We run cleaning for shops, offices and care homes, and night staff are hard to find.
We want a self-driving floor scrubber and vacuum that washes hard floors and takes up water and crumbs in one pass.

1. Size: measured ready to clean, no more than 560 x 560 mm on plan and 700 mm high. It has to drive through 650 mm gaps between shelves.
2. Mass: no more than 50 kg with its battery and no water.
3. Water: 10 litres clean and 10 litres dirty. One person fills, empties and rinses without tools. Spilt water must not reach the electrics, and a blocked hose must do no damage.
4. Cleaning: a lane of at least 400 mm, to within 50 mm of a wall, with crumbs up to 5 mm picked up.
5. Duty: 4 hours of cleaning on one charge, then recharging within 4 hours with nobody plugging it in.
6. Travel: at least 0.7 m/s on a clear way. It crosses 15 mm sills and climbs ramps of 1 in 8, and stays put on the ramp if power fails.
7. Safety: it sees people, furniture and stair edges. If it touches something ahead or behind, it stops before it pushes hard. An emergency stop on top must still work when one electrical part of its circuit has failed.
8. Moving by hand: one person can push it with a flat battery. The handle takes 200 N pressed down on it.
9. Upkeep: cleaning staff change the scrubbing and wiping parts without tools.
10. Place of use: indoors, on wet floors, with mild cleaning fluids.
11. Volume and price: 2,000 a year. It is a middle-priced machine: cost matters, but so does a machine that stands idle.

## Design

**What doorway, ramp and sill ask for**

I take 42 kg dry. With both tanks full that is 62 kg, or 608 N. A ramp of 1 in 8 pulls back with 608 x 0.124 = 75 N, and rolling drag adds about 12 N. The other cases are a 15 mm sill, 200 N on the handle, and a blocked hose with the fan at full suction, 20 kPa.

**A roller, because of the crumbs**

Two discs for a 400 mm lane would each be at least 200 mm across. They fling crumbs aside, so they would need a sweeper as well. A roller sweeps water and crumbs straight back into a suction channel, and its hood takes only about 90 mm of length. I choose 68 mm diameter and 440 mm length, which leaves room for a castor in front of it.

**Three storeys**

The battery, wheels and cleaning head lie low, behind a skirt. The dirty tank fills the rear of the waist above the battery, with fan and boards in front of it. The clean tank sits in the head, under a lid. A single tank with a flexible bag inside would save about 108 mm of height (10 litres over 0.093 m²). Height isn't scarce at 629 mm, and a bag is hard to rinse.

**Wheels that stay on the floor**

Two driven wheels and two castors on a rigid frame would lose grip on a sill. With the rear castor on 15 mm and both castors swivelled forward, the body rises 15 x 269.5 / 355.5 = 11.4 mm at the driven axle. The wheels therefore hang on trailing arms that drop 15 mm and rise 7 mm. A bar ties the arms, so the body can't roll on the springs.

Gear motors on the wheel axis lose on room. From tyre to the head's link bracket there is 109 mm, or 137 mm at the brief's full width, and a gear motor with brake needs about 150 mm. I use 165 mm hub motors.

- Ramp: (75 + 12) N x 0.0825 m / 2 = 3.6 N m each, against 5 N m rated.
- Grip: about 155 N on each wheel (an estimate, to be tested) gives 186 N at a friction of 0.6.
- Holding: two 6 N m spring-applied brakes hold 12 / 0.0825 = 145 N.

**A head that floats and lifts**

The head hangs on two 80 mm links. It weighs 24 N and a spring adds 11 N; about 15 N goes to the squeegee and 20 N to the roller. Fixed at working height, its skids would stand 9 mm above the floor and strike a sill. A crank with 15 mm throw lifts it 25 mm through a tall window, so when lowered it can still ride up. The lift needs 35 N x 15 mm = 0.53 N m, and the self-locking worm gear motor gives 3.5 N m.

Floor friction on the roller takes about 20 N x 0.8 x 0.034 m = 0.54 N m. The scraper adds an amount still to be measured. The motor, inside the roller, is rated at 1.2 N m.

The scraper wrings the pile into a channel of 450 mm². At 10.4 L/s, air runs along it at between 11 and 12 m/s from each end and up the 32 mm hose at 13 m/s. The squeegee's wings span 474 mm, wider than the roller.

**Tanks under vacuum**

At 20 kPa the dirty tank's front wall, about 0.10 m², carries some 2 kN. The walls are 3.5 mm ABS, four flutes stiffen the front, and a 45 mm deep rib carries the top behind the emptying mouth. A float shuts the air way above the "full" sensor. A kerb and a lipped hatch cover the battery, and foam seals ring the posts where they pass the clean tank's well.

In the robot, the head's floor keeps the dirty tank's lid on its gasket. Outside it nothing would, so two stainless latches hold ears at the lid's ends. They turn by hand on studs of the tank's top, and their screws pass under the head with 0.8 mm to spare.

**The skirt is the bumper**

A bonded contact strip gives only a few millimetres. Near obstacles the robot does 0.15 m/s. With full tanks, the wheels then brake at 186 / 62 = 3 m/s² and need 0.0225 / 6 = 3.8 mm, after 1 mm to trip a switch. So the whole skirt slides, 10 mm at the nose and 5 mm at the tail, against springs, switches and a sponge. Lidar, camera and sonars slow the robot before contact, and four drop sensors watch for stairs.

**Handle and frame**

A 3.04 mm S355 base plate, two upright side beams, four aluminium posts and a steel tray form the frame. Folded, the grip lies 388 mm ahead of its hubs. At the socket's mouth each tube arm sees 100 N x 296 mm = 29.6 N m, which is 84 MPa in 19.05 x 1.6 mm 6061-T6, against a yield strength of about 240. Each lock pin takes 38.8 N m at a radius of 17.25 mm, about 2.2 kN, and bends at about 770 MPa. That calls for a hardened dowel, with a tensile strength of about 1,800 MPa.

**Power and stop**

Scrubbing draws about 181 W, of which the fan takes 95 W and the roller 37 W (28 W at its shaft, at 75% efficiency). A 25.6 V, 30 Ah lithium iron phosphate pack holds 768 Wh. Two contacts under the nose charge it at 10 A. The stop button's two contacts each drop one of two relays in series, and without that rail the brakes fall in. A PTC precharges the rail past the second relay. Alone it would keep the rail live if the first relay welded, so a small relay stands in series with it, dropped by the second relay's stop contact.

**How it is made at 2,000 a year**

Shells and tanks are injection moulded. Thermoforming has cheaper tools, but the deck alone needs nine pillar bosses, which would all be glued on. The skirt is PC-ABS for knocks, the clean tank welded PP. Frame sheets are laser cut and bent, which needs no dedicated tools; the wheel arms are stamped. Metal in the wet head is mostly stainless. The idle-end parts are glass-filled PP, which doesn't swell in water. Motors, fan, pump, battery, sensors, castors and screen are bought.

**Hoses, cables, assembly, service**

Wheel cables pass the base plate 10 mm ahead of the arms' pivot line, so they hardly move. Hose, water tube and roller lead have slack for the head's lift.

Posts go on the base first, then the hung head, axle, lift and castors. Liner, battery and skirts follow, then fan bulkhead and boards, the upper shell with its tray, and the deck. Leads are plugged in before the front shell closes. For service that shell comes off after two screws behind the dirty tank.

To change the roller, staff raise the head, pull off the magnetic right cover and undo two thumb screws. Idle cap, roller and blade then slide out.

**Check against the brief**

1. Size: met, 503 x 503 x 629 mm. Turning on the spot, the corners of its folded handle sweep about 720 mm, so in a 650 mm gap it has to back out.
2. Mass: met, 42 kg, or 44.3 kg with the larger pack of point 5.
3. Water: the dirty tank works out at about 10 litres at the "full" sensor, with nothing to spare; to be measured. The clean tank misses: 0.0688 m² x 146 mm, less 0.2 litres for its niche and recesses, is 9.8 litres to the filler. It must grow 3 mm in height, and the deck must rise with it. Tool-free handling is met, and the latches keep the lid on when the dirty tank is out. Carrying it without a spill is missed: its hose port stands open 28 mm above the "full" level, so it must be carried level, and spilt water could make someone slip. The port needs a flap that closes by itself. How much of the hose's scarce air speed that costs, and whether lint holds it open, has to be worked out. Spills and the blocked hose are to be tested; I expect the tank's top to sag about 2 mm.
4. Cleaning: lane met, 440 mm. Wall to be tested: from roller end to the outside of the cover is 31.5 mm, which leaves 18.5 mm for steering. Crumbs to be tested; the hose's air speed has little margin.
5. Duty: missed. A new pack gives 0.95 x 768 / 181 = 4.0 h, but at 190 W it would be 3.8 h, and an aged pack falls short. Charging takes 30 Ah / 10 A = 3 h plus a taper; to be tested. The dock that it drives onto isn't in the model yet and has to be designed. The pack must grow to 40 Ah, which aged to 80% still gives 0.95 x 0.8 x 1,024 / 190 = 4.1 h. It adds 2.3 kg and must charge at 12 A. A third more pack would stand 66 / 3 = 22 mm higher, and the bay has about 8 mm to spare, so a larger bay has to be worked out. Its 4.1 h passes by only 2%, so the scraper's drag must be measured before that size is fixed.
6. Travel: speed met, 0.8 m/s. Ramp and holding met by calculation; wet grip to be tested. Sill to be tested: a 75 mm castor needs 1.33 times its load to climb 15 mm. With full tanks and half the castor load in front that is about 200 N, more than the 186 N of grip, so it needs a run-up. So do the driven wheels, which need a friction of 47.4 / 67.5 = 0.70 at that edge, however hard the springs press. The controller therefore takes every sill that way. Between door posts it may do only 0.15 m/s, and 0.1 m/s when it backs out, so the run-up has to be proved at both speeds. The castors' load with empty tanks has to be worked out.
7. Safety: the stop works with one of the button's contacts failed. By its circuit it also works with any one relay welded; that case is to be tested. Sensing of people and stair edges is to be tested. So is the bumper: at 0.2 m/s, 1 mm to trip and 6.7 mm to brake would leave 2.3 mm at the nose for reaction. Backing at 0.15 m/s would take 3.8 mm to brake, and leave only 0.2 mm and the sponge at the tail. So the controller slows it to 0.15 m/s near obstacles and backs it at 0.1 m/s, which leaves 5.2 and 2.3 mm but costs time. Down a ramp of 1 in 8 it brakes at only (186 - 75) / 62 = 1.8 m/s², which leaves 2.7 and 1.2 mm; that is to be tested, on a wet ramp too. The skirt doesn't sense sideways; lidar and side sonars guard the flanks.
8. Moving by hand: met on the level, where 12 N of rolling drag and, if the head is stuck down, 35 x 0.8 = 28 N make a push of 40 N. But the brake release lies behind the dirty tank, which must come out first. The handle's tube and lock pins hold 200 N by calculation if both sides share it. If play in the notches puts it all on one pin, that pin bends at 1,540 MPa, which is too near its strength to pass untested; hubs, axles and tray are to be tested. Tipping with the handle raised is to be tested. There, with the rear castor swivelled forward, 200 N acts 251 mm behind its wheel, and 412 N balances it only from 122 mm ahead of that wheel, so the centre of mass has to be worked out first.
9. Upkeep: met; the 68 mm roller passes a 72 mm arch in the skirt, and only thumb screws hold its cap.
10. Place of use: wet materials are chosen for it; cleaning fluids on ABS are to be tested.
11. Volume: the processes suit 2,000 a year. Price: not costed; parts, tools and assembly have to be priced before release.

The model that follows has neither the port's flap nor the taller clean tank nor the larger pack, and the dock is missing too. I won't run it among people before the flap is in, the bumper is tested at its set speeds and the stop is tested with a welded relay, nor release it before the run-up is proved, the dock is designed, and the clean tank and the pack have grown.

design.py (build123d, millimetres) builds the pieces and their assembly, and ends with product, the parts list, where each made piece names the folder of its shop programs. Its other words: bodies: what moves as one, the first standing still; joins: how the copies of a body hold; joints: a tree, each at 0 in the pose drawn; after: joints that move first; stops: copies that meet at the end of a range; loops: pins that close a linkage; couples: gears, screws, belts and cables; followers: pushed along until they touch; rolls: how it runs on the floor; springs: their two ends; cables: drawn only; order: each copy with the way it comes from, and how far; show: about six seconds of the product at work; along: threaded on before the wire is fixed; limbs: a latch, tab or flap that bends as part of its piece; carries: the load of its use; yearly: how many are made in a year; spec: the ratings, loads, sizes and flows of such a product; turn: leaves its place by turning; drives: what moves each axis; tools: tool points with their payload. Part 1 of 5:

FILE: design.py
"""Commercial floor scrubber and vacuum. +y is forward, +x is its right side, the floor is z = 0."""
import functools
import math

from build123d import *


SIDES = (1, -1)

# ---- Skin. Every storey is the same core rectangle, grown by a corner radius that changes with the height.
CORE_X, CORE_Y = 89, 98
WALL, THIN = 3, 2.5  # moulded walls
SEAM = 0.6
SKIRT_LOW, SKIRT_TOP, SKIRT_R_LOW, SKIRT_R = 18, 156, 153.5, 151
WAIST_LOW, WAIST_TOP, WAIST_R, WAIST_BULGE = 164, 430, 112, 3
HEAD_LOW, HEAD_TOP, HEAD_R = 437, 602, 119.5
RING_R, DECK_Z, DECK_R = 120.5, 612, 101
RING_GAP = 0.7  # all round the deck; it takes up the scatter of both mouldings
SPLIT_Y, SPLIT_LEAN = 7, 4  # the seam between front shell and dirty tank: at its foot, and degrees
SLOT_TOP, SLOT_RAMP = 187, (45, 120)
WINDOW_LOW, WINDOW_Y = 455, -6
SCREEN_Y, SCREEN_W, SCREEN_H = 136, 162, 94  # the window, at the foot of its bevel
COVER_GLASS, DISPLAY, SCREEN_HOLES = (172, 106, 1.5), (165, 100, 6.5), (184, 76)  # a standard 7 inch module
STOP_AT, STOP_RISE, STOP_TRAVEL = (-137, 149), 17, 3
POWER_AT, PANEL_HOLE = (113, 166), 16.2  # 16 mm panel buttons
LID_R, LID_LOW, LID_OPEN = 93.7, 604, 100
HINGE_X, HINGE_Y, HINGE_HOLES = 115, 57.5, 14
HINGE_FIXED, HINGE_MOVING = (78, 595), (48, 602)  # y of each leaf's screws, z of its seat
STAY_X, STAY_R, STAY_W, STAY_Z, STAY_SCREWS = 180.3, 51, 8, 601, [(175, -4), (175, 16)]
EJECTOR_AT, EJECTOR_D, EJECTOR_TRAVEL = (-62, -187.3), 8, 18
RIDGE_Y, RIDGE_L, RIDGE_W = -167, 112, 9
BUTTON_Z, BUTTON_W, BUTTON_H, BUTTON_R, BUTTON_FACE = 565, 88, 50, 12, -219
BUTTON_STEMS, TONGUE_Z = [(-26, 560), (26, 560)], 581
LEVER_Z, LEVER_TOP, LEVER_HOLES, LEVER_FEET = 471, 577, [(0, 549), (0, 569)], [(-12, 460), (12, 460)]  # the T-hinge that the button rocks on
KNUCKLE, LEAF = 5, 1.2  # of that hinge
BUTTON_SWING = math.degrees(math.atan((KNUCKLE - LEAF) / (LEVER_TOP - LEVER_Z)))
STRIKER_SCREWS, STRIKER_Z, LATCH_WINDOW = [(11, -184), (23, -184)], 599, (5, 11, -191)  # the window: width, length, y
SWITCH_Z, SWITCH_W, SWITCH_H = 485, 46, 14
GRIP_Y, GRIP_W, GRIP_Z, GRIP_H, GRIP_DOT = -131, 104, 375, 88, 408
POCKET_W, POCKET_Z, POCKET_H, POCKET_DEEP = 88, 356, 34, 24
CATCH_W, CATCH_Z, CHANNEL_Z = 70, 426, 418
CATCH_SCREWS, CATCH_ROOT, BARB_Y, BARB_LEAN, CATCH_BEND = [(-22, -144), (22, -144)], -150, -196, 12, 4.5
SONAR_D, SONAR_FRONT, SONAR_SIDE = 14, (225, 256), (26, 264)
COVER_Y, COVER_TOP, COVER_X = (9, 150), 100, (247, 251.5)
COVER_LEAN = (COVER_X[1] - COVER_X[0]) / (COVER_Y[1] - COVER_Y[0])
HATCH_Y, HATCH_TOP, HATCH_ARCH = (14, 132.5), 78, 36  # the arch lies about the raised roller
MAGNETS, COVER_PEGS = [(24, 88), (116, 88), (140, 32)], [(41, 91), (140, 70)]
LUG_W, LUG_H = 12, 6  # on top of the rear skirt

# ---- Handle
HUB_Y, HUB_Z, HUB_X, HUB_D, HUB_L, BOSS_BLEND = -150, 553, 212, 50, 33, 4
SOCKET_D, SOCKET_L, TUBE_D, TUBE_WALL, SLEEVE_D = 27, 92, 19.05, 1.6, 27
HANDLE_X, HANDLE_REACH, HANDLE_DIP, HANDLE_DROP, HANDLE_R = 228, 200, 40, 245, 100
HANDLE_SWING, TUBE_START, TUBE_PIN, TUBE_PIN_D = 150, 33, 70, 4
RELEASE_D, RELEASE_PROUD, RELEASE_TRAVEL = 30, 2, 7
LOCK_X, LOCK_PIN, LOCK_ANGLE = 215.5, 6, HANDLE_SWING / 2  # the pin points this far above the folded handle
DOWEL_SEAT = 5.97  # undersize reamer for a pressed 6 mm dowel
AXLE_BODY, AXLE_JOURNAL, AXLE_BORE, AXLE_SQUARE, AXLE_THREAD, AXLE_PITCH = 20, 15.95, 11, 15, 12, 1.75
DOUBLER_T, DOUBLER_R, DOUBLER_REACH = 6.35, 14, 20  # the plate that holds the axle's square
AXLE_SHOULDER, AXLE_GROOVE, AXLE_END, AXLE_SEAT = 220, 230.2, 234, 183  # along x
AXLE_RUN = -8.8  # where its thread ends, from the doubler's face
HUB_BORE, SOCKET_BORE, SOCKET_DEEP = 16, 19.2, SOCKET_L - TUBE_START + 1  # reamed

# ---- Chassis and frame
PLATE, GAUGE, SHEET, STRIP = 3.04, 1.9, 1.52, 1.21  # stock sheet
BASE_Z, BASE_R = 105, 146.5
BASE_TOP = BASE_Z + PLATE
BRIM_Z, TIE_X, TIE_Y, TIE_W, TIE_STUD = SKIRT_TOP + 0.4, 229, (40, 95), 11, 7.4  # the skirt is the bumper: it hangs from the liner's brim and slides both ways along y
BUMPER_TRAVEL, BUMPER_Z = {1: 10, -1: 5}, {1: 122, -1: 91}  # at the nose and at the tail
BUMPER_GAP, BUMPER_SPRING_X, BUMPER_SWITCH_X, TAB_X, TAB_W, TAB_H = 27.5, 60, 78, 70, 36, 20
BUMPER_COIL, BUMPER_GUIDE = 10, 7.1  # each spring, and the standoff inside it
TRIM_L, TRIM_BULB, TRIM_GIVE, TRIM_WALL, TRIM_GRIP = 90, 4, 2.5, 1.5, 8  # the sponge on which the bumper's stroke ends
LINER_R, ISLAND_R, ISLAND_NOSE = 146.5, 133, [(222, 95), (75, 155)]
WELLS = [(172, -172), (-172, -172), (192, 52), (-192, 52)]
SKIRT_SCREWS = [(s * TIE_X, way * y) for s in SIDES for way in SIDES for y in TIE_Y]
ROOF_SCREWS, ROOF_Y, ROOF_R = [(105, 122), (-105, 122)], 9, 144
RAIL_X, RAIL_H, BAY_X, BAY_FRONT, BAY_R, KERB = 156, 8, 147, 4, 125.5, 3  # the battery lifts out through the bay between the rails
CLINCH = {4: (5.4, 7.9, 2), 5: (6.4, 8.7, 2), 6: (8.7, 11, 4)}  # self-clinching nuts by thread: hole, body, height
BROACHING = (6.4, 8.7, 2)  # the M4 nut that is pressed into plastic sheet, likewise
POST, POST_X, POST_HOLES = 19.05, 148, (225, 385)
POSTS = [(s * POST_X, y) for y in (26, 100) for s in SIDES]
BEAM_X, BEAM_Y, BEAM_TOP, BEAM_SCREW_Z, BEAM_TABS, BEAM_TAB = POST_X + POST / 2, (-158, 112), BASE_TOP + 40, 139, (-110, 62), 20
TRAY_Z = HEAD_LOW + WALL
TRAY_TOP = TRAY_Z + PLATE
TRAY_X, TRAY_REAR, TRAY_FRONT, CAMERA_TILT, CAMERA_UP, CAMERA_HOLES = 168, -188, 142, 20, 90, 45
CHEEK_X, GUIDE_Y = TRAY_X + 2 * PLATE, TRAY_REAR - 2 * PLATE  # outer faces of the tray's flanges
AXLE_X, LEVER_Y = CHEEK_X + DOUBLER_T, GUIDE_Y - KNUCKLE / 2
SHELL_SCREWS, SHELL_HANGERS, SHELL_PADS = [(184, 3), (-184, 3)], [(75, 192), (-75, 192)], [(120, 188), (-120, 188)]
TUB_SCREWS = [(150, -140), (-150, -140)]
PILLARS, PILLAR_L = [(181, -24), (-181, -24), (142, -173), (-142, -173)], 150
PROP_Y = 73.5
PROPS = [(0, PROP_Y), (136, PROP_Y), (-136, PROP_Y), (101, 184.5), (-101, 184.5)]  # the pillars that stand on the tray, round the screen
POST_SEAL, SEAL_CORNERS, SEAL_SEAT = (32, 22, 4.76), (5, 1), 3.3  # outside, hole, thickness; corners; the seat's depth squeezes it 31%
INSERT_HOLE = 4.85  # at its mouth; the 5 mm insert melts in
TRUNK_Y, TRUNK_W, TRUNK_H, COLLAR_Y = 127, 84, 24, 121  # the harness passes every floor here
PANEL_WAY, PANEL_WAY_D, CHEEK_WAY = (0, 300), 60, (-145, SWITCH_Z)  # holes with grommets
BULKHEAD_Y = POSTS[0][1] - POST / 2
PANEL_Y = POSTS[2][1] + POST / 2
STANDOFF = 10
BOARD_W, BOARD_H, BOARD_T, BOARD_CORNER, BOARD_HOLES = 110, 100, 1.6, 3, (100, 90)
POWER_BOARD, CONTROL_BOARD, DRIVER_AT, COMPUTER_AT = (100, 252), (100, 368), (-100, 266), (-100, 376)
DRIVER_HOLES, COMPUTER_HOLES = (80, 110), (90, 82)
BATTERY_Y, BATTERY_SIZE, PAD, PAD_X = -110.5, (250, 215, 66), 6, 85
PLUG_WELL, BATTERY_PLUGS = (-51, 54, 40, 30), [(-40, 162), (-64, 162)]  # x, width, length and depth of the step in the pack; its power and CAN sockets
STRAP_OFF, STRAP_X, STRAP_W, LIP_W = 56.5, 138, 20, 40
STRAP_Y = [BATTERY_Y + s * STRAP_OFF for s in (1, -1)]
LIDAR_Y, LIDAR_HOLES, LIDAR_STAND, LIDAR_WAY = 192, (84, 36), 14, 62
CONTACT_AT, CONTACT_EARS, CONTACT_Z, HOLDER_D = (118, 190), 54, 26, 38
SENSOR_D, DROP_L, LEVEL_L = 12, 22, 32  # threaded barrels
REAR_DROP, FRONT_DROP, DROP_DOWN, DROP_OUT, DROP_UP, DROP_FEET = (110, -226), (65, 182), 32, 28, 20, (26, -12)  # the front pair looks out of the lidar's slot
COOLER_AT, COOLER, COOLER_T, COOLER_HOLES = (-132, 182), 60, 15, (50, 50)

# ---- Running gear
WHEEL_D, WHEEL_W, WHEEL_X, WHEEL_Y = 165, 46, 190, -70
WHEEL_Z = WHEEL_D / 2
ARM_X, ARM_W, ARM_LOW, ARM_NOSE, ARM_CROWN = 140, 36, 47, 11, 12.5  # the arms trail, so driving presses the wheels down
ARM_BUMP, ARM_DROOP, SEAT_L, GUIDE_L = 6, 12.5, 20, 50  # the wheel keeps the floor while a castor stands on a 15 mm step
PIVOT_Y, PIVOT_Z, PIVOT_D, ARM_PIN_HOLE, SPRING_Y = -2, 62, 9.95, 10.1, -34
CROSS_AT, CROSS_D = (-109.5, 66), 11.112  # a bar ties the two arms, so that the body can't roll on the springs
BRAKE_OFF, BRAKE_ARM, BRAKE_SWING = 6.2, 20, 8  # the release lever of each brake: its pivot outside the arm's cheek, its length, degrees
FREEWHEEL_AT, FREEWHEEL_HOLES, FREEWHEEL_PIVOT, FREEWHEEL_L, FREEWHEEL_SWING = (70, 232), 32, 14, 38, 70  # the hand lever that pulls both; it lies in a flute of the dirty tank
CONDUIT_Y = 46
ARM_BUSH, LINK_BUSH = (10, 12, 18, 4), (8, 10, 15, 3)  # bore, seat, flange, length
BUMP_PAD, BATTERY_PAD = (40, 16, 3), (30, 200, 4)  # width, length, corners
FORK_W = 45  # over the legs of the arm's bracket
JIG_HOLE, ARM_JIG, LINK_JIG = 4, 16, 80  # pins through pairs of holes locate the brackets for welding
CASTOR_Y, CASTOR_D, CASTOR_H, CASTOR_TRAIL, CASTOR_PLATE, CASTOR_T, CASTOR_HOLES = (175.5, -180), 75, 100, 24, (77, 67), 2.5, (61.5, 51.5)

# ---- Cleaning head and its lift
ROLLER_Y, ROLLER_D, ROLLER_L = 70, 68, 440
ROLLER_Z = ROLLER_D / 2
CORE_D, CORE_BORE, SLIM_BEARING = 58, 54, (45, 55, 6)  # a sealed 6709
TEETH, TOOTH_W, TOOTH_POINT, TOOTH_R = 16, 3.2, 6, (18, 21.6)
HOOD_X, HOOD_REAR, HOOD_FRONT, HOOD_TOP, HOOD_LOW = 218.8, 19, 108, 73.5, 18
CEILING = HOOD_TOP - THIN
HOOD_SCREWS, SPIGOT_Y = [(x, 31) for x in (-190, -85, 85, 190)], 35.5
# The roller sweeps water and crumbs back into a channel of 450 mm2 between itself, the squeegee and the scraper, which wrings the pile into that same channel.
# At 10.4 L/s the air runs along it at 11 m/s from each end, up the throat at 17 m/s and up the hose at 13 m/s.
NOZZLE_X, NOZZLE_Y, THROAT_X = 217.6, 34.7, 28  # its ends and its front face; half the throat's width
JAW_Y, JAW_T, SCRAPER_Y, SCRAPER_BITE = 23.6, 4.4, 28.7, 1.5  # rear edges of the nozzle's jaw and of the scraper in its groove, level with the roller's axis
HOLDER_X, HOLDER_Y, HOLDER_LOW, HOLDER_BLOCK, HOLDER_WALL, FIN = 214.5, 21.5, 21, (7.4, 5.4), 1.3, 1.6
BLADE_FLOAT, BLADE_SPRING_AT = 4, (130, 26.6)  # the holder's ledge floats this far up and down in the nozzle
LEDGE_Z = ROLLER_Z + JAW_T / 2 + BLADE_FLOAT
NOZZLE_TOP = LEDGE_Z + FIN + BLADE_FLOAT + THIN
BLADE_ROLL = math.degrees(math.atan(BLADE_FLOAT / HOLDER_X))
BLADE_Y, BLADE_NECK, BLADE_PLAY = HOLDER_Y + HOLDER_BLOCK[0] / 2, 2, 0.15
BLADE_ROOT, BLADE_KNEE, BLADE_LIP = 4, (32.5, 8, 3), (29.5, 0, 2)  # thickness; y, z and thickness
WING_X, WING_SWEEP, WING_TOP = 237, 10, 14  # swept forward, the wings wipe the roller's whole track in any turn
DRIP_AT, DRIP_D, DRIP_WALL, DRIP_HOLES, DRIP_PITCH, JET_D = (98.5, 64), 6.35, 0.9, 10, 40, 0.6
DRIP_ELBOW_X, DRIP_SADDLES = -205, (-160, 0, 160)
PUSH_IN_D, PUSH_IN_REACH, PUSH_IN_DEEP = 12.8, 21, 17  # a standard push-in elbow for 1/4 inch tube
END_X, END_YS, END_Z, SKID_Z = ROLLER_L / 2 + 1.2 + GAUGE, (111, 26), 41, 9
MOTOR_FACE, MOTOR_L, MOTOR_PCD, MOTOR_TUBE_D, MOTOR_TUBE_BORE = -103, 103, 28, 44.6, 39.9
LINK_L, LINK_RISE, LINK_GAP, LINK_W, LINK_PIN = 80, 12.5, 29, 110, 7.938
LINK_Y, LINK_Z, LUG_X = -8, 31, 56.5  # the head's lower pivot, and the inner faces of the lugs
LINK_SLOPE = math.degrees(math.asin(LINK_RISE / LINK_L))
ANCHOR_Y, ANCHOR_Z = LINK_Y - math.sqrt(LINK_L**2 - LINK_RISE**2), LINK_Z + LINK_RISE
CRANK_Z, CRANK_THROW, CRANK_D, CRANK_X, CRANK_T = 135, 15, 42, 39.5, 10
TOUCHDOWN = 48  # degrees from the crank's bottom at which the roller meets a level floor: 25 mm of lift above, 5 mm of float below
RAISED = 180 - TOUCHDOWN
HEAD_LIFT = CRANK_THROW * (1 + math.cos(math.radians(TOUCHDOWN)))
PIN_WAY = Vector(0, math.sin(math.radians(TOUCHDOWN)), -math.cos(math.radians(TOUCHDOWN)))
CRANK_BORE, MAGNET_SEAT = 8, (6.1, 3.3)
CRANK_PIN_L = 20  # it reaches through the hanger in all of the head's side play
LIFT_X, HANGER_X, HANGER_Y, HALL_OFF = 55, 35, ROLLER_Y + CRANK_THROW / 2, 27
LIFT_HOLES = [(ROLLER_Y + y, CRANK_Z + z) for y in (-13, 35) for z in (-15, 15)]
LIFT_FEET = [(94, 45), (94, 76)]

# ---- Water and air
TANK_X, TANK_Y, TANK_LOW, TANK_TOP, TANK_WALL = 170, (-177.5, 43), 446.5, 600.5, 2.2
OUTLET_AT, NICHE_Z, SPOUT_L, SOCKET_THREAD = (85, 22), 476, 30.5, 20  # the spout ends above the feet
TANK_DRAFT, FENCE_W, FENCE_H, FENCE_WING, FENCE_TABS, FENCE_TAB = 0.6, 120, 75, 40, 60, 16  # the stop in front of the clean tank reaches the water's centre
FENCE_Y = TANK_Y[1] + 0.2 - (TANK_TOP - TRAY_TOP) * math.tan(math.radians(TANK_DRAFT))
FILLER_AT, FILLER_D, FILLER_DEEP = (0, -131), 56, 6
CARRY_Y, CARRY_HOLES, CARRY_SLIDE, CARRY_STUD, SCOOP = -64, 160, 10, 8, (90, 66, 30)  # over the centre of the water
SUMP_Z, PAN_TOP = SLOT_TOP + RAIL_H, 218
SUMP_WALL, LAP_WALL, GRIP_T, BOND = 3.5, 2.3, 1.6, 0.3  # floor and grips are bonded in rebates, with this gap
FLUTES, FLUTE_R, FLUTE_DEEP, PAN_RIBS, FLARE = (-135, -26, 70, 140), 18, 14, 40, (17, 50)  # flutes and ribs bear the 20 kPa; the runners flare to find their rails
DIRTY_SENSORS, CLEAN_SENSOR = [(105, 326), (105, 385)], (45, 28)  # full, and pushed home; empty
MOUTH_Y, MOUTH_W, MOUTH_H, TANK_LID_Z, DISH = -77, 240, 84, WAIST_TOP + 3.4, 16
MOUTH_RIB = 45  # deep; it ends above the grips' pockets
LATCH_AT, LATCH_L, LATCH_Z, LATCH_STUD = [(s * 132.5, MOUTH_Y + 14) for s in SIDES], 34, WAIST_TOP + 1.8, (6, STRIP + 0.1)  # the latches hold the lid's ears, and pass under the head
GASKET_OUTER, GASKET_INNER, GASKET_T = (MOUTH_W + 9, MOUTH_H + 9, 29.5), (MOUTH_W + 1, MOUTH_H + 1, 25.5), 4.76  # squeezed 29%
PORT_GASKET = (46, 29, 8)  # squeezed 31% by the tank and 25% by the fan; all are soft closed-cell EPDM, ASTM D1056 2A0, under 14 kPa
PORT_Z, INLET_X, FAN_X, PORT_D, PORT_FACE = 370, 20, -72, 32, 9.5
CAGE_OFF, CAGE_D, CAGE_Z, VALVE_SEAT, VALVE_WINDOW = 60, 42, (306, 414), (392, 28), (362, 24)  # the air leaves the tank 36 above "full"; the seat's z and bore; the windows' sill and width
FLOAT_D, FLOAT_TRAVEL = 36, 20  # it lifts at a level of 332 and shuts at 352
CUFF_D, CUFF_BORE, CUFF_L, HOSE_WAY, CHIMNEY_D = 40, 30.2, 20, 60, 38
FAN_EARS, FAN_OUTLET_Y, MUFFLER_D, MUFFLER_H, MUFFLER_EARS = 56, 60, 72, 110, 86
ELBOW_Y, ELBOW_HOLES, PUMP_AT, PUMP_HOLES = 46, 66, (85, 290), 50

UP = (Align.CENTER, Align.CENTER, Align.MIN)
DOWN = (Align.CENTER, Align.CENTER, Align.MAX)


def at(point, way=(0, 0, 1), along=None):
    """The place whose z points this way."""
    return Plane(origin=point, x_dir=along, z_dir=way).location


def grid(centre, size):
    return [(centre[0] + i * size[0] / 2, centre[1] + j * size[1] / 2) for i in SIDES for j in SIDES]


def tan(degrees):
    return math.tan(math.radians(degrees))


def peg(d, length, draft=1.0):
    """A drafted boss or core pin, d across at z = 0; a negative length points down."""
    return Solid.make_cone(d / 2, d / 2 - abs(length) * tan(draft), abs(length), Plane((0, 0, 0), z_dir=(0, 0, length)))


def turned(points):
    """The solid of an (r, z) outline turned about z."""
    return Solid.revolve(Face(Wire.make_polygon([(r, 0, z) for r, z in points])), 360, Axis.Z)


def drilled_hole(d, depth):
    """Along +z, with the drill's point."""
    return turned([(0, 0), (d / 2, 0), (d / 2, depth), (0, depth + 0.3 * d)])


def drafted(outline, height, draft):
    """A flat outline raised along its normal, each side leaning in by the draft."""
    face = outline.faces()[0]
    top = face.outer_wire().offset_2d(-abs(height) * tan(draft), kind=Kind.INTERSECTION).translate(face.normal_at() * height)
    return Solid.make_loft([face.outer_wire(), top], ruled=True)


def pad(w, h, r, height, draft=1.0):
    """A drafted block with round corners, w x h at z = 0; a negative height points down."""
    less = abs(height) * tan(draft)
    with BuildPart() as block:
        for z, d in ((0, 0), (height, less)):
            with BuildSketch(Plane.XY.offset(z)):
                RectangleRounded(w - 2 * d, h - 2 * d, r - d)
        loft(ruled=True)
    return block.part


def rib(length, root, height, draft=0.6):
    """A drafted rib along x; a negative height points down."""
    tip = root / 2 - abs(height) * tan(draft)
    ends = length / 2 - abs(height) * tan(draft)
    return Solid.make_loft([Wire.make_polygon([(x, y, z), (-x, y, z), (-x, -y, z), (x, -y, z)]) for x, y, z in ((length / 2, root / 2, 0), (ends, tip, height))], ruled=True)


def band(section):
    """An (r, z) section on the XZ plane, carried round the body's four sides and corners."""
    face, parts = section.faces()[0], []
    for k, (i, j) in enumerate(((1, 1), (-1, 1), (-1, -1), (1, -1))):
        corner = Location((i * CORE_X, j * CORE_Y, 0), (0, 0, 90 * k))
        parts += [corner * Solid.revolve(face, 90, Axis.Z), corner * Solid.extrude(face, (0, -2 * (CORE_Y, CORE_X)[k % 2], 0))]
    box = face.bounding_box()
    if box.min.X < 0.01:  # a section that reaches the core fills it
        edge = face.edges().sort_by(Axis.X)[0].bounding_box()
        parts.append(Solid.make_box(2 * CORE_X, 2 * CORE_Y, edge.size.Z, Plane((-CORE_X, -CORE_Y, edge.min.Z))))
    return parts[0].fuse(*parts[1:], glue=True).clean().solid()


def storey(*points, rounds=()):
    """The band of an (r, z) polygon; rounds lists (corner, radius)."""
    with BuildSketch(Plane.XZ) as section:
        Polygon(*points, align=None)
        for k, radius in rounds:
            fillet(section.vertices().sort_by_distance((*points[k], 0))[0], radius)
    return band(section.sketch)


def fold(point, out, width, t, angle=90, normal=(0, 0, 1)):
    """The bend, of inside radius t, that leaves a sheet's underside at this point, and the plane of the flange beyond it."""
    point, out, normal = Vector(point), Vector(out), Vector(normal)
    edge = out.cross(normal)
    axis = Axis(point + normal * (2 * t if angle > 0 else -t), edge * math.copysign(1, angle))
    section = Face(Wire.make_polygon([point + edge * u * width / 2 + normal * v * t for u, v in ((-1, 0), (1, 0), (1, 1), (-1, 1))]))
    origin = Vector(Vertex(point).rotate(axis, abs(angle)))
    return Solid.revolve(section, abs(angle), axis), Plane(origin, edge, normal.rotate(Axis((0, 0, 0), axis.direction), abs(angle)))


def skirt_r(z):
    return SKIRT_R_LOW + (SKIRT_R - SKIRT_R_LOW) * (z - SKIRT_LOW) / (SKIRT_TOP - SKIRT_LOW)


def waist_r(z):
    s = (z - WAIST_LOW) / (WAIST_TOP - WAIST_LOW)
    return SKIRT_R + (WAIST_R - SKIRT_R) * s + 4 * WAIST_BULGE * s * (1 - s)


def head_r(z):
    return WAIST_R + (HEAD_R - WAIST_R) * (z - HEAD_LOW) / (HEAD_TOP - HEAD_LOW)


def skirt_body(inset=0.0, low=SKIRT_LOW):
    top = SKIRT_TOP - inset
    return storey((0, low), (skirt_r(low) - inset, low), (skirt_r(top) - inset, top), (0, top), rounds=[(2, 4.5 - inset)])


@functools.cache
def waist_body(inset=0.0, top=WAIST_TOP):
    """The crowned waist, or the room so far inside it, which runs on past the lower edge."""
    low = WAIST_LOW - (5 if inset else 0)
    with BuildSketch(Plane.XZ) as section:
        with BuildLine():
            side = ThreePointArc(*[(waist_r(z) - inset, z) for z in (low, (low + top) / 2, top)])
            Polyline(side @ 1, (0, top), (0, low), side @ 0)
        make_face()
        fillet(section.vertices().sort_by_distance(side @ 1)[0], max(4.5 - inset, 1.5))
    return band(section.sketch)


def head_body(inset=0.0, top=HEAD_TOP):
    low = HEAD_LOW + inset
    return storey((0, low), (head_r(low) - inset, low), (head_r(top) - inset, top), (0, top), rounds=[(1, 4.5 - inset)])


def split_plane(offset=0.0):
    """The leaning seam of the waist; its normal points forward."""
    return Plane((0, SPLIT_Y + offset, WAIST_LOW), (1, 0, 0), (0, 1, tan(SPLIT_LEAN)))


# ================================================================ Skirts, liner and waist
def skirt(way):
    """The half of the skirt that lies this way along y, with the flange that the tie strips are screwed to."""
    with BuildPart() as half:
        add(skirt_body())
        add(skirt_body(WALL, SKIRT_LOW - 5), mode=Mode.SUBTRACT)
        add(storey((0, SKIRT_TOP - 10), (ISLAND_R + 1, SKIRT_TOP - 10), (ISLAND_R + 1, SKIRT_TOP + 5), (0, SKIRT_TOP + 5)), mode=Mode.SUBTRACT)
        split(bisect_by=Plane((0, way * SEAM / 2, SKIRT_TOP), z_dir=(0, way, 0.01)))
        with Locations(*[(x, y, SKIRT_TOP - 1) for x, y in SKIRT_SCREWS if way * y > 0]):
            add(peg(7.5, -12))
            add(Pos(0, 0, -12) * peg(2.9, 14, 0.6), mode=Mode.SUBTRACT)
        root = SKIRT_TOP - WALL + 0.2
        with Locations(*[Location((s * BUMPER_SPRING_X + i * (BUMPER_COIL / 2 + 1.5), way * (CORE_Y + SKIRT_R - 5), root), (0, 0, 90)) for s in SIDES for i in SIDES]):  # seats of the bumper's springs
            add(rib(9, 2.4, BUMPER_Z[way] - 2 - root, 0.55))
    return half.part


def make_rear_skirt():
    with BuildPart() as rear:
        add(skirt(-1))
        with Locations((0, -CORE_Y - LINER_R - 1.6, SKIRT_TOP - 2)):
            add(rib(LUG_W, 2, LUG_H + 2))
    return rear.part


def skirt_x(y, z):
    """The skirt's right side at this place."""
    return CORE_X + math.sqrt(skirt_r(z) ** 2 - max(y - CORE_Y, 0) ** 2)


def magnet_x(y, z):
    """Where a pair of magnets meets: the skirt's outermost point under them."""
    return skirt_x(y - 5, z)


def make_front_skirt():
    with BuildPart() as front:
        add(skirt(1))
        with BuildSketch(Plane.YZ):  # hatches for the roller's ends
            with Locations((sum(HATCH_Y) / 2, HATCH_TOP - 50)):
                RectangleRounded(HATCH_Y[1] - HATCH_Y[0], 100, 6)
            with Locations((ROLLER_Y, ROLLER_Z + HEAD_LIFT)):
                Circle(HATCH_ARCH)
            with Locations(*MAGNETS):
                Circle(5)
            with Locations(*COVER_PEGS):
                Circle(2.7)
        extrude(amount=300, both=True, mode=Mode.SUBTRACT)
        with Locations((0, LIDAR_Y + BUMPER_TRAVEL[1] + TRIM_GIVE, SKIRT_TOP)):  # the flange clears the lidar over the whole stroke
            Hole(LIDAR_WAY / 2, WALL)
    return front.part


def make_tie_strip():
    """It lies on the liner's brim and joins the halves of the skirt; its studs slide in the brim's slots."""
    with BuildPart() as strip:
        add(pad(TIE_W, 2 * TIE_Y[1] + TIE_W, 5, THIN))
        with Locations(*[(0, way * y, 0) for way in SIDES for y in TIE_Y]):
            add(peg(TIE_STUD, SKIRT_TOP - BRIM_Z - WALL))
            add(Pos(0, 0, THIN) * peg(3.9, -8, 0.6), mode=Mode.SUBTRACT)
    return strip.part


def cover_body(inset=0.0):
    """The wedge over the roller's end, before the skirt is cut from it."""
    with BuildPart() as wedge:
        with Locations(at((CORE_X + 120, sum(COVER_Y) / 2, (SKIRT_LOW + COVER_TOP) / 2), (1, 0, 0), (0, 1, 0))):
            add(pad(COVER_Y[1] - COVER_Y[0] + 1 - 2 * inset, COVER_TOP - SKIRT_LOW + 1 - 2 * inset, 14 - inset, 60))
        split(bisect_by=Plane((COVER_X[1] - inset, COVER_Y[1], 0), z_dir=(-1, COVER_LEAN, 0)))
        fillet(wedge.faces().sort_by(Axis.X)[-1].edges(), 3.5 - inset)
    return wedge.part


def in_cover(y, z):
    """Inside the cover's face, looking inward."""
    return at((COVER_X[0] + (y - COVER_Y[0]) * COVER_LEAN - 1, y, z), (-1, 0, 0))


@functools.cache
def make_right_cover():
    with BuildPart() as cover:
        add(cover_body())
        add(cover_body(2), mode=Mode.SUBTRACT)
        with Locations(*[in_cover(y, z) for y, z in MAGNETS]):  # magnet seats
            add(peg(13.5, 18))
            add(Pos(0, 0, 1.4) * peg(8.6, 17, -0.6), mode=Mode.SUBTRACT)
        add(skirt_body(low=0), mode=Mode.SUBTRACT)
        for y, z in MAGNETS:
            with Locations(at((magnet_x(y, z) + 3.1, y, z), (-1, 0, 0))):
                add(peg(10, 10, -0.6), mode=Mode.SUBTRACT)
        for y, z in COVER_PEGS:  # pegs that enter the skirt
            reach = in_cover(y, z).position.X - skirt_x(y, z) + WALL + 1
            with Locations(in_cover(y, z)):
                add(turned([(0, 0), (2.7, 0), (2.5, reach), (1.3, reach + 3), (0, reach + 3)]))
    return cover.part


def make_left_cover():
    with BuildPart() as cover:
        add(mirror(make_right_cover(), Plane.YZ, mode=Mode.PRIVATE))
    return cover.part


def island(inset=0.0):
    """The raised middle of the liner: it covers battery and wheels, carries the dirty tank and leaves the lidar its view."""
    (x0, y0), (x1, y1) = ISLAND_NOSE
    with BuildSketch(Plane.XY.offset(SKIRT_TOP - 1)) as plan:
        rear = -CORE_Y - ISLAND_R
        Polygon((x0, rear), (x0, y0), (x1, y1), (-x1, y1), (-x0, y0), (-x0, rear), align=None)
        fillet(plan.vertices().group_by(Axis.Y)[0], ISLAND_R)
        fillet([v for v in plan.vertices() if v.Y > 0], 30)
        if inset:
            offset(amount=-inset)
    return drafted(plan.sketch, SLOT_TOP - inset - SKIRT_TOP + 1, 3)


def floor_openings():
    """What passes through liner and slot roof: posts, hose, water tube, brake cables and harness."""
    with BuildSketch() as holes:
        with Locations(*POSTS):
            RectangleRounded(POST + 1.5, POST + 1.5, 1)
        with Locations((INLET_X / 2, 39)):
            Circle(25)
        with Locations((PUMP_AT[0], 32)):
            Circle(7)
        with Locations((FREEWHEEL_AT[0], CONDUIT_Y)):
            Circle(8)
        with Locations((0, TRUNK_Y)):
            RectangleRounded(TRUNK_W, TRUNK_H, 6)
    return holes.sketch


ROOF_HOLES = ROOF_SCREWS + [(FAN_X + s * MUFFLER_EARS / 2, FAN_OUTLET_Y) for s in SIDES]


def battery_bay(grow=0.0):
    with BuildSketch() as bay:
        RectangleRounded(2 * (CORE_X + BAY_R + grow), 2 * (CORE_Y + BAY_R + grow), BAY_R + grow)
        with Locations((0, BAY_FRONT + grow)):
            Rectangle(2 * (BAY_X + grow), 300, align=(Align.CENTER, Align.MAX), mode=Mode.INTERSECT)
        fillet([v for v in bay.vertices() if abs(v.X) > CORE_X + 1], 6 + grow)
    return bay.sketch


def make_battery_hatch():
    """Its rim overlaps the kerb of the liner's bay and sheds drips; the dirty tank keeps it there."""
    with BuildPart() as hatch:
        extrude(battery_bay(4.4), amount=THIN)
        extrude(battery_bay(4.4), amount=0.4 - KERB)
        extrude(battery_bay(2.4), amount=-KERB, mode=Mode.SUBTRACT)
    return hatch.part


def chimney(grow=0.0):
    """The exhaust's way from the muffler down through the base plate"""
    return Pos(FAN_X, FAN_OUTLET_Y, SLOT_TOP) * peg(CHIMNEY_D + 2 * grow, BASE_Z - SLOT_TOP, 0.6)


def make_liner():
    with BuildPart() as liner:
        add(storey((0, BRIM_Z), (LINER_R, BRIM_Z), (LINER_R, BRIM_Z + WALL), (0, BRIM_Z + WALL)))
        add(island())
        split(bisect_by=Plane.XY.offset(BRIM_Z))
        add(island(WALL), mode=Mode.SUBTRACT)
        depth = SLOT_TOP - BASE_TOP
        with Locations(*[(x, y, SLOT_TOP - 1) for x, y in WELLS]):  # wells that stand on the base plate
            add(peg(25, 1 - depth, 2))
            add(Pos(0, 0, 2) * peg(20, WALL - depth - 1, 2), mode=Mode.SUBTRACT)
            Cylinder(2.75, depth, align=DOWN, mode=Mode.SUBTRACT)
        add(chimney(THIN))
        add(chimney(), mode=Mode.SUBTRACT)
        with Locations(*[Location((s * RAIL_X, -105, SLOT_TOP), (0, 0, 90)) for s in SIDES]):  # tank rails
            add(rib(200, THIN, RAIL_H - 0.5))
        with Locations(*[Location((s * (BEAM_X + PLATE / 2), y, SLOT_TOP - 1), (0, 0, 90)) for s in SIDES for y in (-8, -90)]):  # feet that stand on the side beams
            add(rib(24, THIN, BEAM_TOP - SLOT_TOP + 1))
        extrude(Pos(0, 0, SLOT_TOP) * battery_bay(2), amount=KERB)
        extrude(Pos(0, 0, SLOT_TOP) * battery_bay(), amount=KERB, mode=Mode.SUBTRACT)
        add(drafted(Pos(0, 0, SLOT_TOP - WALL) * battery_bay(0.06), WALL, 1.15), mode=Mode.SUBTRACT)
        with Locations(*[(x, y, SLOT_TOP - 1) for x, y in ROOF_HOLES]):
            add(peg(7.5, -10))
            add(Pos(0, 0, -10) * peg(2.9, 12, 0.6), mode=Mode.SUBTRACT)
        extrude(Pos(0, 0, SLOT_TOP - 5) * floor_openings(), amount=6, mode=Mode.SUBTRACT)
        with BuildSketch(Plane.XY.offset(BRIM_Z)):
            with Locations((0, LIDAR_Y)):
                Circle(LIDAR_WAY / 2)
            back, forward = (BUMPER_TRAVEL[way] + TRIM_GIVE for way in SIDES)
            with Locations(*[(x, y + (forward - back) / 2) for x, y in SKIRT_SCREWS]):
                SlotCenterToCenter(back + forward, TIE_STUD + 0.4, rotation=90)
            with Locations((0, -CORE_Y - LINER_R)):  # for the rear skirt's lug
                RectangleRounded(LUG_W + 3, 2 * forward, 1)
        extrude(amount=WALL, mode=Mode.SUBTRACT)
    return liner.part


def drop_foot(side):
    """Where the bracket of a front drop sensor stands on the slot roof; it looks along y."""
    return Location((side * FRONT_DROP[0], FRONT_DROP[1], SLOT_TOP + WALL), (0, 0, -side * DROP_OUT))


def drop_flange():
    return fold((0, 0, 0), (0, 1, 0), DROP_FEET[0] + 12, SHEET, 90 - DROP_DOWN)


def drop_seat(side):
    """The back of that bracket; z points away from the spot that the sensor watches, 330 ahead of the castor."""
    return drop_foot(side) * drop_flange()[1].location * Pos(0, DROP_UP, SHEET)


def make_drop_bracket():
    (pitch, behind), (bend, flange) = DROP_FEET, drop_flange()
    with BuildPart() as bracket:
        with BuildSketch():
            Rectangle(pitch + 12, 7 - behind, align=(Align.CENTER, Align.MAX))
            with Locations(*[(s * pitch / 2, behind) for s in SIDES]):
                Circle(2.25, mode=Mode.SUBTRACT)
        extrude(amount=SHEET)
        add(bend)
        with BuildSketch(flange) as plate:
            Rectangle(pitch + 12, DROP_UP + 12, align=(Align.CENTER, Align.MIN))
            fillet(plate.vertices().group_by(Axis.Y)[-1], 8)
            with Locations((0, DROP_UP)):
                Circle(SENSOR_D / 2 + 0.2, mode=Mode.SUBTRACT)
        extrude(amount=SHEET)
    return bracket.part


DROP_BOLTS = [tuple((drop_foot(side) * Pos(s * DROP_FEET[0] / 2, DROP_FEET[1])).position)[:2] for side in SIDES for s in SIDES]


def make_slot_roof():
    with BuildPart() as roof:
        with BuildSketch():
            RectangleRounded(2 * (CORE_X + ROOF_R), 2 * (CORE_Y + ROOF_R), ROOF_R)
            split(bisect_by=Plane.XZ.offset(-ROOF_Y), keep=Keep.BOTTOM)
            add(floor_openings(), mode=Mode.SUBTRACT)
            for d, places in {4: ROOF_HOLES, BROACHING[0]: DROP_BOLTS, 5.3: grid(COOLER_AT, COOLER_HOLES), CHIMNEY_D: [(FAN_X, FAN_OUTLET_Y)]}.items():
                with Locations(*places):
                    Circle(d / 2, mode=Mode.SUBTRACT)
            with Locations(*[(x + math.copysign(6, x), y) for x, y in SKIRT_SCREWS if y > 0]):  # notches for the screwdriver
                RectangleRounded(24, 12, 5, mode=Mode.SUBTRACT)
            with Locations(*[Pos(0, 0, -SLOT_TOP - WALL) * drop_foot(s) * Pos(0, 46) for s in SIDES]):  # the drop sensors' windows
                SlotOverall(32, 16, rotation=90, mode=Mode.SUBTRACT)
            for x in range(-21, 22, 7):  # the cooling fan's grille
                with Locations((COOLER_AT[0] + x, COOLER_AT[1])):
                    SlotOverall(round(2 * math.sqrt(27**2 - x**2)), 4.5, rotation=90, mode=Mode.SUBTRACT)
        extrude(amount=WALL)
    return roof.part


def sonar_places():
    y, z = SONAR_SIDE
    return [at((0, CORE_Y + waist_r(h), h), (0, 1, 0)) for h in SONAR_FRONT] + [at((s * (CORE_X + waist_r(z)), y, z), (s, 0, 0)) for s in SIDES]


def lidar_slot():
    """In (y, z): the front shell's lower edge sweeps up over the lidar's view."""
    with BuildSketch() as slot:
        Polygon((SLOT_RAMP[0] - 15, WAIST_LOW - 4), (300, WAIST_LOW - 4), (300, SLOT_TOP), (SLOT_RAMP[1], SLOT_TOP), align=None)
        fillet(slot.vertices().sort_by_distance((SLOT_RAMP[1], SLOT_TOP, 0))[0], 150)
    return slot.sketch


def make_front_shell():
    with BuildPart() as shell:
        add(waist_body())
        add(waist_body(WALL, WAIST_TOP - WALL), mode=Mode.SUBTRACT)
        add(storey((0, WAIST_TOP - 10), (85, WAIST_TOP - 10), (85, WAIST_TOP + 5), (0, WAIST_TOP + 5)), mode=Mode.SUBTRACT)
        split(bisect_by=split_plane(SEAM))
        extrude(Plane.YZ * lidar_slot(), amount=300, both=True, mode=Mode.SUBTRACT)
        for places, high in ((SHELL_SCREWS, HEAD_LOW), (SHELL_PADS, HEAD_LOW - 0.4)):  # it is screwed up to the head, and cooling air leaves through the gap
            with Locations(*[(x, y, WAIST_TOP - 1) for x, y in places]):
                add(peg(9.4, high - WAIST_TOP + 1))
                add(Pos(0, 0, -3) * peg(4.7, 12, 0.6), mode=Mode.SUBTRACT)
        with BuildSketch(Plane.XY.offset(WAIST_TOP - WALL)):  # slots that slide onto the hangers
            with Locations(*SHELL_HANGERS):
                Polygon((4.3, 5), (-4.3, 5), (-4.3, -5), (-8, -12), (8, -12), (4.3, -5), align=None)
        extrude(amount=WALL, mode=Mode.SUBTRACT)
        with Locations(*sonar_places()):
            Cylinder(SONAR_D / 2, 16, mode=Mode.SUBTRACT)
    return shell.part


# ================================================================ Dirty tank
def grip_block(side, w, h, z, r, out=0):
    """A drafted plug that reaches into the tank's side; out makes it longer outward."""
    more = out * tan(1)
    return at((side * (235 + out), GRIP_Y, z), (-side, 0, 0), (0, 1, 0)) * pad(w + 2 * more, h + 2 * more, r + more, 110 + out)


def grip_outline(side, grow=0.0):
    return grip_block(side, GRIP_W + 2 * grow, GRIP_H + 2 * grow, GRIP_Z, 10 + grow, 30)


def grip_dot(side, d):
    """A peg in the rebate stands in a hole of the grip while it is bonded."""
    return at((side * 235, GRIP_Y, GRIP_DOT), (-side, 0, 0)) * Solid.make_cylinder(d / 2, 60)


def catch_channel(grow=0.0):
    return Pos(0, -190, WAIST_TOP + 2) * pad(CATCH_W + 4 + 2 * grow, 110 + 2 * grow, 4 + grow, CHANNEL_Z - grow - WAIST_TOP - 2, 2)


def sump_body(inset=0.0):
    """The dirty tank, open below, or the room so far inside it. Flutes stiffen its flat front wall."""
    with BuildPart() as body:
        add(waist_body(inset, WAIST_TOP - inset))
        split(bisect_by=split_plane(-inset), keep=Keep.BOTTOM)
        add(catch_channel(inset), mode=Mode.SUBTRACT)
        with Locations(*[at((x, SPLIT_Y + FLUTE_R - FLUTE_DEEP, WAIST_LOW), (0, -tan(SPLIT_LEAN), 1), (1, 0, 0)) for x in FLUTES]):
            Cylinder(FLUTE_R + inset, 600, mode=Mode.SUBTRACT)
    return body.part


def between(low, high):
    return Solid.make_box(600, 600, high - low, Plane((-300, -300, low)))


def make_dirty_tank():
    ports = [at((x, PORT_FACE, PORT_Z), (0, -1, 0)) for x in (INLET_X, FAN_X)]
    with BuildPart() as tank:
        add(sump_body())
        with Locations(*ports):  # port collars
            add(peg(PORT_D + 7, 22, -1))
        with BuildPart(mode=Mode.SUBTRACT):
            add(sump_body(SUMP_WALL))
            with Locations((0, MOUTH_Y - MOUTH_H / 2 - 5, WAIST_TOP - WALL)):  # a rib behind the mouth runs from wall to wall, and carries the top under vacuum
                add(rib(2 * (CORE_X + SKIRT_R), 2.4, -MOUTH_RIB), mode=Mode.SUBTRACT)
        add(sump_body(LAP_WALL) & between(0, PAN_TOP), mode=Mode.SUBTRACT)  # rebate for the floor
        add(waist_body(LAP_WALL, WAIST_TOP - LAP_WALL) & between(0, SUMP_Z), mode=Mode.SUBTRACT)  # the front wall ends above the liner
        with Locations(*ports):
            add(peg(PORT_D + 0.4, 26, 0.6), mode=Mode.SUBTRACT)
        with Locations((0, MOUTH_Y, WAIST_TOP + 1)):  # emptying mouth
            add(pad(MOUTH_W, MOUTH_H, 25, -6), mode=Mode.SUBTRACT)
        with Locations(*[(x, y, CHANNEL_Z - 1) for x, y in CATCH_SCREWS]):
            add(peg(7.5, -12))
            add(Pos(0, 0, 1) * peg(2.9, -10.5, 0.6), mode=Mode.SUBTRACT)
        root = WAIST_TOP - 1 - LATCH_Z
        with Locations(*[(x, y, LATCH_Z) for x, y in LATCH_AT]):  # studs on which the lid's latches turn
            add(peg(9, root, -1))
            add(Pos(0, 0, root) * peg(6.4, -10))
            add(Pos(0, 0, -1) * peg(LATCH_STUD[0], LATCH_STUD[1] + 1, 0.5))
            add(Pos(0, 0, LATCH_STUD[1] + 0.1) * peg(2.4, -11.5, 0.6), mode=Mode.SUBTRACT)
        for s in SIDES:
            add(grip_outline(s, BOND) - waist_body(GRIP_T) - (grip_dot(s, 4) & waist_body(GRIP_T / 2)), mode=Mode.SUBTRACT)
            add(grip_block(s, POCKET_W + 2 * (THIN + BOND), POCKET_H + 2 * (THIN + BOND), POCKET_Z, 8 + THIN + BOND, 30), mode=Mode.SUBTRACT)
    return tank.part


def grip_pocket(grow=0.0):
    with BuildPart() as pocket:
        add(grip_block(1, POCKET_W + 2 * grow, POCKET_H + 2 * grow, POCKET_Z, 8 + grow))
        add(waist_body(POCKET_DEEP + grow), mode=Mode.SUBTRACT)
    return pocket.part


@functools.cache
def make_right_grip():
    """A finger pocket with a wide flange, which lies in the rebate of the tank's wall."""
    with BuildPart() as grip:
        add(grip_outline(1))
        add(waist_body(GRIP_T), mode=Mode.SUBTRACT)
        add(grip_pocket(THIN))
        add(waist_body(), mode=Mode.INTERSECT)
        add([grip_pocket(), grip_dot(1, 4.4)], mode=Mode.SUBTRACT)
    return grip.part


def make_left_grip():
    with BuildPart() as grip:
        add(mirror(make_right_grip(), Plane.YZ, mode=Mode.PRIVATE))
    return grip.part


def make_tank_floor():
    """A pan that is smooth above and ribbed below. Its rim laps the tank's rebate, and its top edge seats on the ledge."""
    under, outline, runner, (flare, lead) = PAN_TOP - WALL, sump_body(LAP_WALL + BOND), RAIL_X + THIN + 0.5, FLARE
    with BuildPart() as floor:
        add(between(SUMP_Z, PAN_TOP))
        add(sump_body(LAP_WALL + BOND + THIN) & between(0, under), mode=Mode.SUBTRACT)
        with Locations(*[Location((k * PAN_RIBS, -120, under), (0, 0, 90)) for k in (-5, -3, -2, -1, 0, 1, 2, 3, 5)]):
            add(rib(270, 2.2, SUMP_Z - under))
        with Locations((0, -120, under)):
            add(rib(480, 2.2, SUMP_Z + 0.5 - under))
        add(outline, mode=Mode.INTERSECT)
        for s in SIDES:  # runners: they stand on the liner, outside its rails
            with Locations(Location((s * runner, -130, under), (0, 0, 90))):
                add(rib(2 * (130 - lead) - 10, THIN + 0.4, SLOT_TOP - under))
            root, tip = Vector(s * runner, -lead - 8, under), Vector(s * (runner + flare), -3, under)
            wing = at((root + tip) / 2, (0, 0, 1), tip - root) * rib((tip - root).length, THIN + 0.4, SLOT_TOP - under)
            add(wing.split(Plane((0, root.Y, SLOT_TOP), z_dir=(0, -0.06, 1))))
    return floor.part


def make_tank_lid():
    with BuildPart() as lid:
        add(pad(MOUTH_W + 14, MOUTH_H + 14, 32, THIN))
        add(pad(MOUTH_W - 1, MOUTH_H - 1, 24.5, -DISH, 2))
        with Locations((0, 0, THIN)):
            add(pad(MOUTH_W - 6, MOUTH_H - 6, 22, -DISH, 2), mode=Mode.SUBTRACT)
        with Locations((0, 0, THIN - DISH)):  # finger bar
            add(rib(120, THIN, DISH - 1))
        for s in SIDES:  # ears that the latches hold down, outside the gasket
            with Locations((s * (GASKET_OUTER[0] / 2 + 6.9), 0, LATCH_Z - TANK_LID_Z)):
                add(pad(11.2, 16, 2, -1.5))
            with Locations(Location((s * (GASKET_OUTER[0] / 2 + 1.45), 0, 0.3), (0, 0, 90))):
                add(rib(15, 1.9, -3.1))
        for s in SIDES:  # skids: the head's floor presses them down as the tank slides in
            for z, w, long in ((THIN, 5, 46), (HEAD_LOW - TANK_LID_Z, 4, 28)):
                with BuildSketch(Plane((s * (MOUTH_W / 2 + 2), 0, z))):
                    Rectangle(w, long)
            loft(ruled=True)
    return lid.part

def make_lid_gasket():
    with BuildPart() as gasket:
        with BuildSketch():
            RectangleRounded(*GASKET_OUTER)
            RectangleRounded(*GASKET_INNER, mode=Mode.SUBTRACT)
        extrude(amount=GASKET_T)
    return gasket.part


def make_tank_latch():
    """It turns by hand on a stud of the dirty tank, and its bar lies on an ear of the lid."""
    with BuildPart() as latch:
        with BuildSketch():
            with Locations((0, -LATCH_L / 2)):
                SlotCenterToCenter(LATCH_L, 9, rotation=90)
            Circle(LATCH_STUD[0] / 2 + 0.15, mode=Mode.SUBTRACT)
        extrude(amount=STRIP)
    return latch.part


def make_tank_catch():
    """A leaf whose barb stands in the head's floor until a thumb presses its lip down."""
    rear, front = -CORE_Y - WAIST_R - 4, CATCH_ROOT + 12
    with BuildPart() as catch:
        with Locations((0, (rear + front) / 2, CATCH_Z)):
            Box(CATCH_W, front - rear, THIN, align=UP)
        with Locations((0, rear + THIN / 2, CATCH_Z + THIN)):
            add(rib(CATCH_W, THIN, 6))
        for z, w, back in ((CATCH_Z + THIN, 30, 1.9), (CATCH_Z + THIN + 11, 29.7, 1.7)):  # the barb's face lies along its way, so it frees without dragging the tank
            with BuildSketch(Plane((0, BARB_Y + back, z))):
                Rectangle(w, back + (HEAD_LOW - z) * tan(BARB_LEAN), align=(Align.CENTER, Align.MAX))
        loft(ruled=True)
        for x in (-12, 0, 12):  # lead-in ramps
            for z, w, long in ((0, 2.2, 19), (11, 1.9, 1)):
                with BuildSketch(Plane((x, BARB_Y + 1, CATCH_Z + THIN + z))):
                    Rectangle(w, long, align=(Align.CENTER, Align.MIN))
            loft(ruled=True)
        with Locations(*[(x, y, CATCH_Z) for x, y in CATCH_SCREWS]):
            add(peg(9, CHANNEL_Z - CATCH_Z))
            add(Pos(0, 0, THIN) * peg(4.1, -12, 0.8), mode=Mode.SUBTRACT)
    return catch.part


# ================================================================ Head, deck and lid
def hub_place(side, x=HUB_X):
    return at((side * x, HUB_Y, HUB_Z), (side, 0, 0), (0, 1, 0))


def window_opening():
    """In (y, z)."""
    with BuildSketch() as opening:
        Polygon((WINDOW_Y + 1.5, WINDOW_LOW), (300, WINDOW_LOW), (300, HEAD_TOP + 10), (WINDOW_Y, HEAD_TOP + 10), align=None)
    return opening.sketch


def window_end():
    return Plane((0, WINDOW_Y + 1.6, WINDOW_LOW), z_dir=(0, 1, 0.01))


def make_head_shell():
    with BuildPart() as shell:
        add(head_body())
        add([hub_place(s, HUB_X - 1) * peg(HUB_D, -50, -2) for s in SIDES])
        fillet([e for e in shell.edges(Select.LAST) if e.geom_type == GeomType.BSPLINE], BOSS_BLEND)
        hollow = hub_place(1, HUB_X - 1) * peg(HUB_D - 2 * THIN, -50, 0.6) - head_body()
        add([hollow, hollow.mirror(Plane.YZ)], mode=Mode.SUBTRACT)
        add(head_body(WALL, HEAD_TOP + 5), mode=Mode.SUBTRACT)
        extrude(Plane.YZ * window_opening(), amount=300, both=True, mode=Mode.SUBTRACT)
        with Locations(*[hub_place(s, HUB_X - 25) for s in SIDES]):
            Cylinder(AXLE_BODY / 2 + 0.5, 40, mode=Mode.SUBTRACT)
        with BuildSketch(Plane.XZ.offset(200)):
            with Locations((0, BUTTON_Z + 0.3)):
                RectangleRounded(BUTTON_W + 1, BUTTON_H + 1.6, BUTTON_R + 0.5)
            with Locations((0, SWITCH_Z)):
                SlotOverall(SWITCH_W - 2, SWITCH_H - 2)
        extrude(amount=30, mode=Mode.SUBTRACT)
        seat, corner = POST_SEAL[0] + 1.5, SEAL_CORNERS[0] + 0.75
        with Locations(*[(x, y, TRAY_Z) for x, y in POSTS]):  # each post passes the floor inside the seat of its seal
            add(Pos(0, 0, -1) * pad(seat + 2 * THIN, seat + 2 * THIN, corner + THIN, 1 - SEAL_SEAT - THIN))
            add([pad(seat, seat, corner, -SEAL_SEAT), pad(POST + 1.7, POST + 1.7, 1, -10)], mode=Mode.SUBTRACT)
        with BuildSketch(Plane.XY.offset(HEAD_LOW)):  # openings of the floor
            with Locations(*SHELL_HANGERS, *PILLARS, *PROPS, *TUB_SCREWS):
                Circle(2.25)
            with Locations(CLEAN_SENSOR):
                Circle(SENSOR_D / 2 + 0.25)
            with Locations(OUTLET_AT):
                Circle(SOCKET_THREAD / 2 + 0.25)
            with Locations((0, BARB_Y + 4.7)):
                Rectangle(32, 10)
        extrude(amount=WALL, mode=Mode.SUBTRACT)
        with Locations(*[(x, y, HEAD_LOW) for x, y in SHELL_SCREWS]):  # bosses for the front shell's inserts
            add(peg(9.6, 11))
            add(peg(INSERT_HOLE, 8.5, 0.6), mode=Mode.SUBTRACT)
        with Locations((0, COLLAR_Y, TRAY_Z)):  # a collar keeps the harness off the tray's edge, and spilt water off the boards
            add(pad(TRUNK_W - 1, TRUNK_H - 1, 5.5, 12))
        with Locations((0, COLLAR_Y, HEAD_LOW)):
            add(pad(TRUNK_W - 6, TRUNK_H - 6, 3, 16, -1), mode=Mode.SUBTRACT)
    return shell.part


def make_post_seal():
    """Squeezed between tray and floor, it rings a post, so that what is spilt round the clean tank can only leave at the back, over the dirty tank."""
    outer, hole, t = POST_SEAL
    with BuildPart() as seal:
        with BuildSketch():
            RectangleRounded(outer, outer, SEAL_CORNERS[0])
            RectangleRounded(hole, hole, SEAL_CORNERS[1], mode=Mode.SUBTRACT)
        extrude(amount=t)
    return seal.part


def make_window():
    with BuildPart() as window:
        add(storey(*[(head_r(z) - inset, z) for z, inset in ((WINDOW_LOW, WALL), (WINDOW_LOW, 0), (HEAD_TOP, 0), (HEAD_TOP, WALL))]))
        split(bisect_by=window_end())
    return window.part


def make_light_ring():
    under, inner = DECK_Z - WALL, DECK_R + RING_GAP
    with BuildSketch(Plane.XZ) as section:
        with BuildLine():
            crown = RadiusArc((RING_R, HEAD_TOP + 1), (RING_R - 10, DECK_Z), -10.1)
            hollow = RadiusArc((RING_R - 10, under), (RING_R - 3.5, HEAD_TOP + 1), 6.6)
            Polyline(crown @ 1, (inner, DECK_Z), (inner, under), (DECK_R - 1.5, under), (DECK_R - 1.5, under - 2), (inner + 2.5, under - 2), (inner + 3, under), hollow @ 0)
            Polyline(hollow @ 1, (RING_R - 3.45, HEAD_TOP), (RING_R + 0.05, HEAD_TOP), crown @ 0)
        make_face()
    with BuildPart() as ring:
        add(band(section.sketch))
    return ring.part


LEDGE_R, DECK_RIB, RIB_LOW = 84, 97.5, 597
STAY_Y, STAY_FOOT = (STAY_SCREWS[0][1] + STAY_SCREWS[1][1]) / 2, 30
DECK_EDGE = HINGE_Y + (DECK_Z - LID_LOW) * tan(LID_OPEN / 2 + 2)  # the stays stop the lid before it can lever on this edge
PILLAR_TOPS = [(x, y, foot + PILLAR_L) for places, foot in ((PILLARS, TRAY_Z), (PROPS, TRAY_TOP)) for x, y in places]
SCREEN_Z = DECK_Z - WALL - COVER_GLASS[2] - DISPLAY[2]


def deck_rib(z):
    return DECK_RIB - (DECK_Z - z) * tan(1)
